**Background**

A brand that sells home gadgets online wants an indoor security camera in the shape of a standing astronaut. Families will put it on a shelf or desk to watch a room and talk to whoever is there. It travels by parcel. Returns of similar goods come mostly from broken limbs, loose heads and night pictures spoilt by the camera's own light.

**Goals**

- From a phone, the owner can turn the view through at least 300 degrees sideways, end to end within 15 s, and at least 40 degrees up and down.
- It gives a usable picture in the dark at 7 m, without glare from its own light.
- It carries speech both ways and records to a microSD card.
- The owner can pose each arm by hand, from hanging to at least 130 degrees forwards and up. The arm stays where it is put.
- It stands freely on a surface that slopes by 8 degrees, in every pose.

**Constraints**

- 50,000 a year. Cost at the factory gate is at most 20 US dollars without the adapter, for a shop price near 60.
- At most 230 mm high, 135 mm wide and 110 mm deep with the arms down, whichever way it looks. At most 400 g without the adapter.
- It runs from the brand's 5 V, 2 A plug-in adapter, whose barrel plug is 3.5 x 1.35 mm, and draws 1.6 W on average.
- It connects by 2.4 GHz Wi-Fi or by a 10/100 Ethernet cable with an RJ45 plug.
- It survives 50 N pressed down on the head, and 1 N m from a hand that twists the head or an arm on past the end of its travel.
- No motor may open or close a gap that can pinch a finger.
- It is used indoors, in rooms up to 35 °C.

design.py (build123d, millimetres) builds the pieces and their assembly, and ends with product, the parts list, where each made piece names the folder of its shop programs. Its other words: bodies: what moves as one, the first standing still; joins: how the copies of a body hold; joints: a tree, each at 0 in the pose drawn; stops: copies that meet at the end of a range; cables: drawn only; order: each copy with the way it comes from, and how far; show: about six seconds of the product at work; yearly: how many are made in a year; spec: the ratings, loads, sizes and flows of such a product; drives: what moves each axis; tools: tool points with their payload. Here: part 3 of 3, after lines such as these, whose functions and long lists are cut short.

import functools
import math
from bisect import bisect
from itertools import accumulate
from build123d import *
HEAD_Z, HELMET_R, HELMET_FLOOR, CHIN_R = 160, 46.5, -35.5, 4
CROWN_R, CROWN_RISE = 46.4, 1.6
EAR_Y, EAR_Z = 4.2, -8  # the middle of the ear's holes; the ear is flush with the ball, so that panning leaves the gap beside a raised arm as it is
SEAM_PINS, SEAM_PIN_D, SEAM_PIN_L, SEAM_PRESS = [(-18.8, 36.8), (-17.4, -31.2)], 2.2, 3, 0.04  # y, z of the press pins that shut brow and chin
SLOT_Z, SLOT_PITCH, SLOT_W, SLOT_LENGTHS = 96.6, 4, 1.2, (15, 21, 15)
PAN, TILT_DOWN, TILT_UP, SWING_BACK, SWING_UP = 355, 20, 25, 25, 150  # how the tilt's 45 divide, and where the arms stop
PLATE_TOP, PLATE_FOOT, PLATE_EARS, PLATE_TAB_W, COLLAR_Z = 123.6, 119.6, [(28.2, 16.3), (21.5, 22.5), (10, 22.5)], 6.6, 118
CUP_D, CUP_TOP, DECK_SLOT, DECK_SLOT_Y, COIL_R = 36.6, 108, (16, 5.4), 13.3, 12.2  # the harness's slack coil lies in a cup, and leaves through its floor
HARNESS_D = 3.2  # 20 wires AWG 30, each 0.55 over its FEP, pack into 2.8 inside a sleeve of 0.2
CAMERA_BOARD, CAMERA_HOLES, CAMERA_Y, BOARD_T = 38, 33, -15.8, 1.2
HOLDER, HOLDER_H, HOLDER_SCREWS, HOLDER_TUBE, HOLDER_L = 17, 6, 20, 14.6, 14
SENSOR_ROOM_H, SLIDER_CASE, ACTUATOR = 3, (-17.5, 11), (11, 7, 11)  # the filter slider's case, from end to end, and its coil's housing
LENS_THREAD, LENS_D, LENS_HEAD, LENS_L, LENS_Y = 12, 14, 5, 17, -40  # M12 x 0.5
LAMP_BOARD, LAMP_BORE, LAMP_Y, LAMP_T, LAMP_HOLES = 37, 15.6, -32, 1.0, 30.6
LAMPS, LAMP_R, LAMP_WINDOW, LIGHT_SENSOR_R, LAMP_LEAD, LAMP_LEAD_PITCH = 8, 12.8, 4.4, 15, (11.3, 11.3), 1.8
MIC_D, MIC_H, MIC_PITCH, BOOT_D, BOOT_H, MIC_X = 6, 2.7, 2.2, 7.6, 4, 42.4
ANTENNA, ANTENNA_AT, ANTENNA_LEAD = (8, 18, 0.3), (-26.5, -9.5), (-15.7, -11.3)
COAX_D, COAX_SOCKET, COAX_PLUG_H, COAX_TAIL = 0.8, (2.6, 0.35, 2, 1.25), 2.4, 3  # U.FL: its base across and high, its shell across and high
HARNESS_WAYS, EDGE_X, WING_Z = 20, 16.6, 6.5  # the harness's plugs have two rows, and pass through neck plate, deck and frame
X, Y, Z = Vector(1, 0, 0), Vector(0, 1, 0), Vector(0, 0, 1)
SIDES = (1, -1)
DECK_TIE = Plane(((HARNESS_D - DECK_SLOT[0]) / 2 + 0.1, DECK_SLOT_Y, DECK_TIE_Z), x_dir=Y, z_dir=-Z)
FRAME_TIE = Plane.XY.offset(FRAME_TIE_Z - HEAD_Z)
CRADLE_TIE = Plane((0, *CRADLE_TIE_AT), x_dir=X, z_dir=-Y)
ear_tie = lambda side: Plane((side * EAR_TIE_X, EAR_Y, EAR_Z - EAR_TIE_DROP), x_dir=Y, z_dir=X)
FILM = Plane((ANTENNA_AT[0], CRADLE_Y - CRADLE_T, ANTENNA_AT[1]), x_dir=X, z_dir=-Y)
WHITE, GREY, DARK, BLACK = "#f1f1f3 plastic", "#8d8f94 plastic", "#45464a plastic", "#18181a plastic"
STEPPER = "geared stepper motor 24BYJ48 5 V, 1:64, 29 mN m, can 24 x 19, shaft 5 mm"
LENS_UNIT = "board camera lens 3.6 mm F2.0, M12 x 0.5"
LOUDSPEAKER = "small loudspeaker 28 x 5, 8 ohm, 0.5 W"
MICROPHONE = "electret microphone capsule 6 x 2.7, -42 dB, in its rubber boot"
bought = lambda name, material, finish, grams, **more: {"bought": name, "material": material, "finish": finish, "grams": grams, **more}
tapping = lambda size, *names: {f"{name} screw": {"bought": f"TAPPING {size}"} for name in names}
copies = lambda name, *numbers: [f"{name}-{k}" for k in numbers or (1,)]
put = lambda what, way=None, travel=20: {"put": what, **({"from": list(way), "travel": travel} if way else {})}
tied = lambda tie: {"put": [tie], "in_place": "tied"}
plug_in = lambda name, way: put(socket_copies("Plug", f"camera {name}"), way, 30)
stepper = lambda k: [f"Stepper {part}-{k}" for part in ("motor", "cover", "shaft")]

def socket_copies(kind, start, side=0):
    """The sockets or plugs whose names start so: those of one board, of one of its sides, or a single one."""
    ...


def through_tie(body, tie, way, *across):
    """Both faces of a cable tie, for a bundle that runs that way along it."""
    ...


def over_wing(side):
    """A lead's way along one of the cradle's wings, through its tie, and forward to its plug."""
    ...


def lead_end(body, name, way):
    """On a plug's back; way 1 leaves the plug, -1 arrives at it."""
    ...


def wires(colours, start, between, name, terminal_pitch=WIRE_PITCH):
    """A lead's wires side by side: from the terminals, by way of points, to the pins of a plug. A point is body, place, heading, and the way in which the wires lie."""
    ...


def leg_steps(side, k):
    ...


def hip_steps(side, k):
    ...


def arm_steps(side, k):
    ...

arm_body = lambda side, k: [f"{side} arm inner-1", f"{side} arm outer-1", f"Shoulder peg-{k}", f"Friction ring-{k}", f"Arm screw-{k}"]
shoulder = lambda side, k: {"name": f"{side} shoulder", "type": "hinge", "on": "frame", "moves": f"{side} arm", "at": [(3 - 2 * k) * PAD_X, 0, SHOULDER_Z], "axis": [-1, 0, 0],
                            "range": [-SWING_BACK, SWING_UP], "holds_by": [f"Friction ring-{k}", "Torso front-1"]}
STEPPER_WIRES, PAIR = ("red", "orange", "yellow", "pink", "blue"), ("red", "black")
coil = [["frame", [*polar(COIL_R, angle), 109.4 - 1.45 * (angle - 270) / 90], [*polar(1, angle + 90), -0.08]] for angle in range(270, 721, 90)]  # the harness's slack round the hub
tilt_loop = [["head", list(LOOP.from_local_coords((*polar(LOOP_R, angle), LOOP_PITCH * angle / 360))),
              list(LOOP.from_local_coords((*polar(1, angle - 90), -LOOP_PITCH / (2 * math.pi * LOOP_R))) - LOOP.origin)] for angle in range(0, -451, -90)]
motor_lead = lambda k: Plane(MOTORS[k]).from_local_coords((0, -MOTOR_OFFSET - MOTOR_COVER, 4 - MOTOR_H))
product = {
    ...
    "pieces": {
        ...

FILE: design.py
        "Stepper motor": bought(STEPPER, "zinc steel", "zinc steel", 25),
        "Stepper cover": bought(STEPPER, "ABS", "blue plastic", 1),
        "Stepper shaft": bought(STEPPER, "brass", "brass", 2),
        "Lens barrel": bought(LENS_UNIT, "PC", BLACK, 2.5, threads=[{"male": True, "d": LENS_THREAD, "pitch": 0.5, "from": [0, 0, -LENS_HEAD], "to": [0, 0, -LENS_L]}]),
        "Lens glass": bought(LENS_UNIT, "glass", "clear", 1),
        "Lens holder": bought("M12 lens holder with infrared filter shutter 3.3 V, 28.5 x 17, screws 20 apart", "PC", BLACK, 4,
                              threads=[{"male": False, "d": LENS_THREAD, "pitch": 0.5, "from": [0, 0, HOLDER_L], "to": [0, 0, HOLDER_H - 1]}]),
        "Speaker basket": bought(LOUDSPEAKER, "zinc steel", "zinc steel", 5.3),
        "Speaker cone": bought(LOUDSPEAKER, "polyester film", "black", 0.2),
        "Microphone": bought(MICROPHONE, "aluminium", "aluminium", 0.25),
        "Microphone boot": bought(MICROPHONE, "silicone", "black rubber", 0.1),
        "Antenna": bought("self-adhesive film antenna 2.4 GHz, 18 x 8", "polyimide film", "black", 0.2),
        "Antenna socket": bought("U.FL coaxial socket, for a board", "brass", "brass", 0.02),
        "Antenna plug": bought("U.FL coaxial plug", "brass", "brass", 0.03),
        "Network socket": bought("RJ45 socket 8P8C, upright, for a board", "PBT", "steel", 2.5),
        "Power inlet": bought("DC socket 3.5 x 1.35, upright, for a board, 2 A", "PBT", "black plastic", 1),
        **{f"{kind} {ways}-way": bought(f"wire-to-board {kind.lower()}, 1.25 pitch, {ways}-way, 1 A", "PA6", "#efe8d2 plastic", round(0.04 + 0.025 * ways, 2)) for kind in ("Socket", "Plug") for ways in (2, 4, 5, HARNESS_WAYS)},
        **{name: bought("cable tie 2.5 x 100, nylon, 80 N", "pa66", "natural white nylon", 0.15, flexible=True) for name in ("Cable tie", "Lead tie")},
        "Thrust ring": {"bought": "NYLON M5"},
        "Friction ring": {"bought": "ORING 9x1.5"},
        **tapping("2.6x9.5", "Helmet", "Frame", "Torso", "Hip"), **tapping("2.6x6.5", "Motor"), **tapping("2.2x13", "Cradle"),
        **tapping("2.2x9.5", "Hub", "Trunnion", "Backpack", "Deck", "Block", "Leg"), **tapping("2.2x6.5", "Board", "Sole", "Arm"), **tapping("1.7x5", "Holder", "Lamp"),
    },
    "bodies": {
        "frame": ["Torso front-1"],
        "head": ["Neck hub-1", "Stepper shaft-1", "Tilt frame-1", "Left helmet-1", "Right helmet-1", "Visor-1", "Stepper motor-2", "Stepper cover-2", "Microphone-1", "Microphone boot-1", "Cable tie-2", "Lead tie-3",
                 *copies("Helmet screw", 1, 2, 3), *copies("Frame screw", 1, 2), *copies("Hub screw", 1, 2), *copies("Motor screw", 3, 4)],
        "camera": ["Cradle-1", "Stepper shaft-2", "Trunnion-1", "Trunnion screw-1", "Camera board-1", "Lamp board-1", "Mask-1", "Lens holder-1", "Lens barrel-1", "Lens glass-1", "Lens hood-1",
                   "Antenna-1", "Antenna socket-1", "Antenna plug-1", "Cable tie-3", *copies("Lead tie", 1, 2),
                   *socket_copies("Socket", "camera"), *socket_copies("Plug", "camera"), *copies("Cradle screw", 1, 2, 3, 4), *copies("Holder screw", 1, 2), *copies("Lamp screw", 1, 2)],
        "left arm": arm_body("Left", 1),
        "right arm": arm_body("Right", 2),
    },
    "joins": [
        ["Lens barrel-1", "Lens holder-1", "glue"],  # a drop locks the thread once the lens is focused
        ["Microphone boot-1", "Right helmet-1", "press"],
        ["Neck hub-1", "Stepper shaft-1", "press"], ["Cradle-1", "Stepper shaft-2", "press"],  # on the shafts' flats
        ["Left helmet-1", "Right helmet-1", "press"],  # the pins at brow and chin; the three screws hold the shells together
        ["Speaker basket-1", "Torso front-1", "glue"],
        ["Left arm outer-1", "Left arm inner-1", "glue"], ["Right arm outer-1", "Right arm inner-1", "glue"],  # solvent cement
        ["Antenna-1", "Cradle-1", "glue"], ["Lens hood-1", "Mask-1", "glue"], *[[f"Foot pad-{k}", f"Sole-{k}", "glue"] for k in (1, 2)],  # by their own adhesive backing
        ["Cable tie-1", "Motor deck-1", "tie"], ["Cable tie-2", "Tilt frame-1", "tie"], ["Cable tie-3", "Cradle-1", "tie"],
        ["Lead tie-1", "Cradle-1", "tie"], ["Lead tie-2", "Cradle-1", "tie"], ["Lead tie-3", "Right helmet-1", "tie"],
        ["Antenna socket-1", "Camera board-1", "solder"], ["Antenna plug-1", "Antenna socket-1", "press"],
        ["Network socket-1", "Socket board-1", "solder"], ["Power inlet-1", "Socket board-1", "solder"],
        *[[socket, f"{board} board-1", "solder"] for name, board in (("camera", "Camera"), ("pack", "Socket")) for socket in socket_copies("Socket", name)],
        *[[plug, socket, "press"] for plug, socket in zip(socket_copies("Plug", ""), socket_copies("Socket", ""))],  # each holds by its friction lock and pulls out again
    ],
    "joints": [
        {"name": "pan", "type": "hinge", "on": "frame", "moves": "head", "at": [0, 0, PLATE_TOP], "axis": [0, 0, 1], "range": [-PAN / 2, PAN / 2]},
        {"name": "tilt", "type": "hinge", "on": "head", "moves": "camera", "at": [0, 0, HEAD_Z], "axis": [-1, 0, 0], "range": [-TILT_DOWN, TILT_UP]},
        shoulder("left", 1), shoulder("right", 2),
    ],
    "stops": [
        *[{"joint": "pan", "at": s * PAN / 2, "between": ["Neck hub-1", "Neck plate-1"]} for s in SIDES],
        *[{"joint": "tilt", "at": end, "between": ["Cradle-1", "Tilt frame-1"]} for end in (-TILT_DOWN, TILT_UP)],
        *[{"joint": f"{side} shoulder", "at": end, "between": [f"Shoulder peg-{k}", "Torso rear-1"]} for side, k in (("left", 1), ("right", 2)) for end in (-SWING_BACK, SWING_UP)],
    ],
    "drives": [  # with the coils off, the gear trains' own friction holds the pose
        {"joint": "pan", "by": ["Stepper motor-1", "Stepper shaft-1"], "rated": 0.029, "peak": 0.029, "speed": 30},
        {"joint": "tilt", "by": ["Stepper motor-2", "Stepper shaft-2"], "rated": 0.029, "peak": 0.029, "speed": 20},
    ],
    "tools": [{"on": "Lens barrel-1", "at": [0, LENS_Y, HEAD_Z], "payload_kg": 0}],
    # Supply: a 5 V, 2 A plug-in adapter feeds the inlet on the socket board, behind a 1.5 A fuse; 0.32 A on average is the aim, for which the processor runs slower while the room is still; about 1.3 A at the peak. There is no battery, switch or stop button.
    # Rails: 5 V for both motors (0.2 A each), the lamps (0.08 A) and the amplifier; on the camera board 3.3 V (0.4 A) and 1.1 V (0.4 A) from step-down converters,
    #   2.8 V and 1.8 V (0.05 A each) for the sensor; on the socket board 3.3 V (0.1 A) for the card.
    # Pan motor: Darlington array on the socket board, five-wire lead. Tilt motor: Darlington array on the camera board, five-wire lead. No brakes or encoders: both home against their stops.
    # Speaker: amplifier on the socket board, which the processor mutes. Microphone, filter shutter (H-bridge), lamps with their light sensor, and antenna: camera board, a lead each.
    # The 20-way harness carries 5 V on two wires and ground on three (1 A each, so it bears all that the adapter gives; 0.14 V lost at the head's peak of 0.9 A),
    #   twisted pairs for Ethernet and sound, the card's lines, pan phases, mute and reset. Two turns, heat-set by its maker, lie in the deck's cup and take the pan (radius 10 to 16);
    #   one more, behind the cradle, takes the tilt. Every lead that crosses a joint is held on both sides. Loops in the pelvis let the socket board come 30 out of the back with its plugs in.
    "cables": [
        {"d": HARNESS_D, "finish": "black rubber", "through": [  # the wires fan out at each plug
            lead_end("camera", "camera harness", 1), *through_tie("camera", CRADLE_TIE, -1), *tilt_loop, *through_tie("head", FRAME_TIE, -1),
            ["head", [0.1, 1.3, 124.8], [0.1, 0.1, -1]], ["head", [0.7, 5.2, 117.5], [-0.08, 0.75, -0.65]], ["frame", [-8.4, 10.9, 110.1], [-0.96, -0.13, -0.26]], ["frame", [-17.3, 2.1, 109.6], [-0.13, -1, 0.13]], *coil,
            ["frame", [5.8, 12.2, 102.1], [-0.9, 0.45, -0.05]], *through_tie("frame", DECK_TIE, 1),
            ["frame", [-6.3, DECK_SLOT_Y, 78], [0, 0, -1]], ["frame", [4.2, DECK_SLOT_Y, 67.5], [1, 0, 0]], ["frame", [14.2, DECK_SLOT_Y, 81], [-0.35, 0, 1]], lead_end("frame", "pack harness", -1)]},
        *wires(STEPPER_WIRES, ("frame", motor_lead(0), (0, -1, 0), X),
               [("frame", (-5.5, -27, 79), (-1, 0, 0), Z), ("frame", (-16.5, -10, 77), (-0.2, 1, -0.4), Z), ("frame", (-25, 9, 69), (0, 1, 0), Z), ("frame", (-16.5, 20.5, 69), (1, 0.2, 0), Z),
                ("frame", (-8, 22, 80), (0, 0, 1), -X), ("frame", (-8, 22, 99.6), (0, 0, 1), -X)], "pack pan"),
        *wires(STEPPER_WIRES, ("head", motor_lead(1), (0, 1, 0), Z),
               [("head", (29.5, 26.5, 162), (-0.7, 0, 0.7), X + Z), ("head", (26, 24.5, 176), (0, -0.4, 1), X), ("head", (28, 10, 180), (0.3, -1, -0.1), X + Z), ("camera", (35.5, -8.5, 168.5), (0, -1, -0.7), Z),
                *over_wing(1)], "camera tilt"),
        *wires(PAIR, ("frame", (9, -25.3, SLOT_Z), (1, 0, 0), -Z),
               [("frame", (14.5, -25.3, 91.5), (0, 0, -1), -X), ("frame", (16.5, -12, 82), (0, 1, -0.3), -X), ("frame", (19, 13, 69), (0, 1, 0), -Z), ("frame", (11.5, 22, 70), (-1, 0, 0.2), -Z),
                ("frame", (3.8, 22, 80), (0, 0, 1), -X), ("frame", (3.8, 22, 99.6), (0, 0, 1), -X)], "pack speaker"),
        *wires(PAIR, ("head", (0.9 + MIC_H - MIC_X, EAR_Y, HEAD_Z + EAR_Z), (1, 0, 0), -Y),
               [("head", (-35.5, EAR_Y, 147.7), (0, 0, -1), -Y), *through_tie("head", ear_tie(-1), 1, -Y), ("head", (-23, 12, 144), (0, 1, 0.1), -Z), ("head", (-25, 21, 156), (-0.2, 0, 1), -X),
                ("head", (-30, 10, 166.5), (-0.25, -1, 0), -Z), ("camera", (-35.5, -8, 166.5), (0, -1, 0), -Z), *over_wing(-1)], "camera microphone", MIC_PITCH),
        *wires(PAIR, ("camera", (-ACTUATOR[0] / 2, -26, 146), (-1, 0, 0), -Z), [("camera", (-11, -27.5, 151), (-0.5, -0.1, 0.85), -X - Z), ("camera", (-15.6, -24.6, 154.2), (0, 1, 0), -Z)], "camera shutter"),
        *wires((*PAIR, "yellow", "white"), ("camera", (LAMP_LEAD[0], LAMP_Y, HEAD_Z + LAMP_LEAD[1]), (0, 1, 0), Z - X),
               [("camera", (17, -26.5, 166), (0.7, 0.1, -0.7), X + Z), ("camera", (26, -26.5, 155), (1, 0, -0.4), Z), ("camera", (30, -22.6, 153), (0, 1, 0), Z), ("camera", (26, -18.8, 153), (-1, 0, 0), Z)], "camera lamps", LAMP_LEAD_PITCH),
        {"d": COAX_D, "finish": "grey plastic", "through": [
            ["camera", [ANTENNA_LEAD[0] - COAX_TAIL, CAMERA_Y + COAX_PLUG_H - 0.55, HEAD_Z + ANTENNA_LEAD[1]], [-1, 0, 0]], ["camera", [-28, -19, 145], [-0.8, -0.6, 0]], ["camera", [-31, -22, 152], [0.3, 0, 1]],
            ["camera", [ANTENNA_AT[0], -16.5, 157], [0.2, 1, 0]], ["camera", [ANTENNA_AT[0], FILM.offset(ANTENNA[2] + COAX_D / 2).origin.Y, HEAD_Z + ANTENNA_AT[1]], [0, 0, -1]]]},
    ],

    "order": [
        {"group": "face", "steps": [put(["Mask-1"]), put(["Lamp board-1"], Y), put(copies("Lamp screw", 1, 2), Y)]},
        {"group": "camera", "steps": [
            put(["Camera board-1"]), put(socket_copies("Socket", "camera", 1), -Y, 10), put([*socket_copies("Socket", "camera", -1), "Antenna socket-1"], Y, 10), put(["Lens holder-1"], -Y, 10), put(copies("Holder screw", 1, 2), Y, 10),
            put(["Lens barrel-1", "Lens glass-1"], -Y, 15), plug_in("shutter", -Y), put(["Antenna plug-1"], Y, 10),
            put(["Cradle-1"], Y, 15), put(["@face"], -Y, 30), put(copies("Cradle screw", 1, 2, 3, 4), Y, 30), plug_in("lamps", X), put(["Antenna-1"], -Y, 10), put(["Lens hood-1"], -Y, 12)]},
        {"group": "right helmet", "steps": [put(["Right helmet-1"]), put(["Microphone-1", "Microphone boot-1"], X, 50), tied("Lead tie-3")]},
        {"group": "pan drive", "steps": [put(["Motor deck-1"]), put(stepper(1), -Z, 15), put(copies("Motor screw", 1, 2), -Z, 25), put(["Thrust ring-1"], Z, 15), tied("Cable tie-1")]},
        {"group": "head", "steps": [
            put(["Neck plate-1"]), put(["Neck hub-1"], -Z, 40), put(["@pan drive"], -Z, 25), put(copies("Deck screw", 1, 2, 3, 4), -Z, 30), put(["Tilt frame-1"], Z, 10), put(copies("Hub screw", 1, 2), Z, 60),
            tied("Cable tie-2"), put(["@camera"], Z, 50), put(["Trunnion-1"], -X, 15), put(["Trunnion screw-1"], -X, 20), put(stepper(2), X, 15), put(copies("Motor screw", 3, 4), X, 30),
            plug_in("harness", Y), tied("Cable tie-3"), plug_in("tilt", X), tied("Lead tie-1"),
            put(["Left helmet-1"], X, 55), put(copies("Frame screw", 1, 2), -X, 45), plug_in("microphone", -X), tied("Lead tie-2"),
            {"put": ["Visor-1"], "path": [[-3, -4, 0], [0, -35, 0]]}, {"put": ["@right helmet"], "path": [[-SEAM_PIN_L, 0, 0], [-3, 2, 0], [-45, 0, 0]]}, put(copies("Helmet screw", 1, 2, 3), X, 65)]},
        arm_steps("Left", 1), arm_steps("Right", 2), hip_steps("Left", 1), hip_steps("Right", 2), leg_steps("Left", 1), leg_steps("Right", 2),
        {"group": "legs", "steps": [put(["Pelvis-1"]), put(["Hip block-1"], -Z, 10), put(copies("Block screw", 1, 2), Z, 35), put(["@left leg"], -Z, 20), put(["@right leg"], -Z, 20), put(copies("Hip screw", 1, 2), Z, 35)]},
        {"group": "socket board", "steps": [put(["Socket board-1"]), put(socket_copies("Socket", "pack"), -Y, 10), put(["Network socket-1", "Power inlet-1"], Y, 10), put(socket_copies("Plug", "pack"), -Y, 10)]},
        put(["Torso front-1"]), put(["Speaker basket-1", "Speaker cone-1"], Y, 40), put(["@head"], Y, 55), put(["@left arm"], Y, 30), put(["@right arm"], Y, 30), put(["@legs"], -Z, 20),
        put(["Torso rear-1"], Y, 55), put(copies("Torso screw", 1, 2, 3, 4), Y, 60), put(["@socket board"], Y, 25), put(copies("Board screw", 1, 2), Y, 25), put(["Backpack-1"], Y, 35), put(copies("Backpack screw", 1, 2), Y, 30),
    ],
    "show": [
        {"move": {"left shoulder": 140, "right shoulder": 68}, "seconds": 1.2},
        {"move": {"pan": -90, "tilt": TILT_UP}, "seconds": 1.3},
        {"move": {"pan": 100, "tilt": -TILT_DOWN}, "seconds": 2.2},
        {"move": {"pan": 0, "tilt": 0}, "seconds": 1.3},
        {"move": {"left shoulder": 0, "right shoulder": 0}, "seconds": 1},
    ],
    "spec": {"size": [120, 93, 208], "grams": 345, "volts": 5, "watts": 1.6,
             "loads": [*[{"joint": joint, "newton_metres": 1} for joint in ("pan", "left shoulder", "right shoulder")],  # a hand that twists on against a stop
                       {"on": "Left helmet-1", "newtons": 50, "way": [0, 0, -1], "at": [3, 0, HEAD_Z + CROWN_R + CROWN_RISE]}]},
}
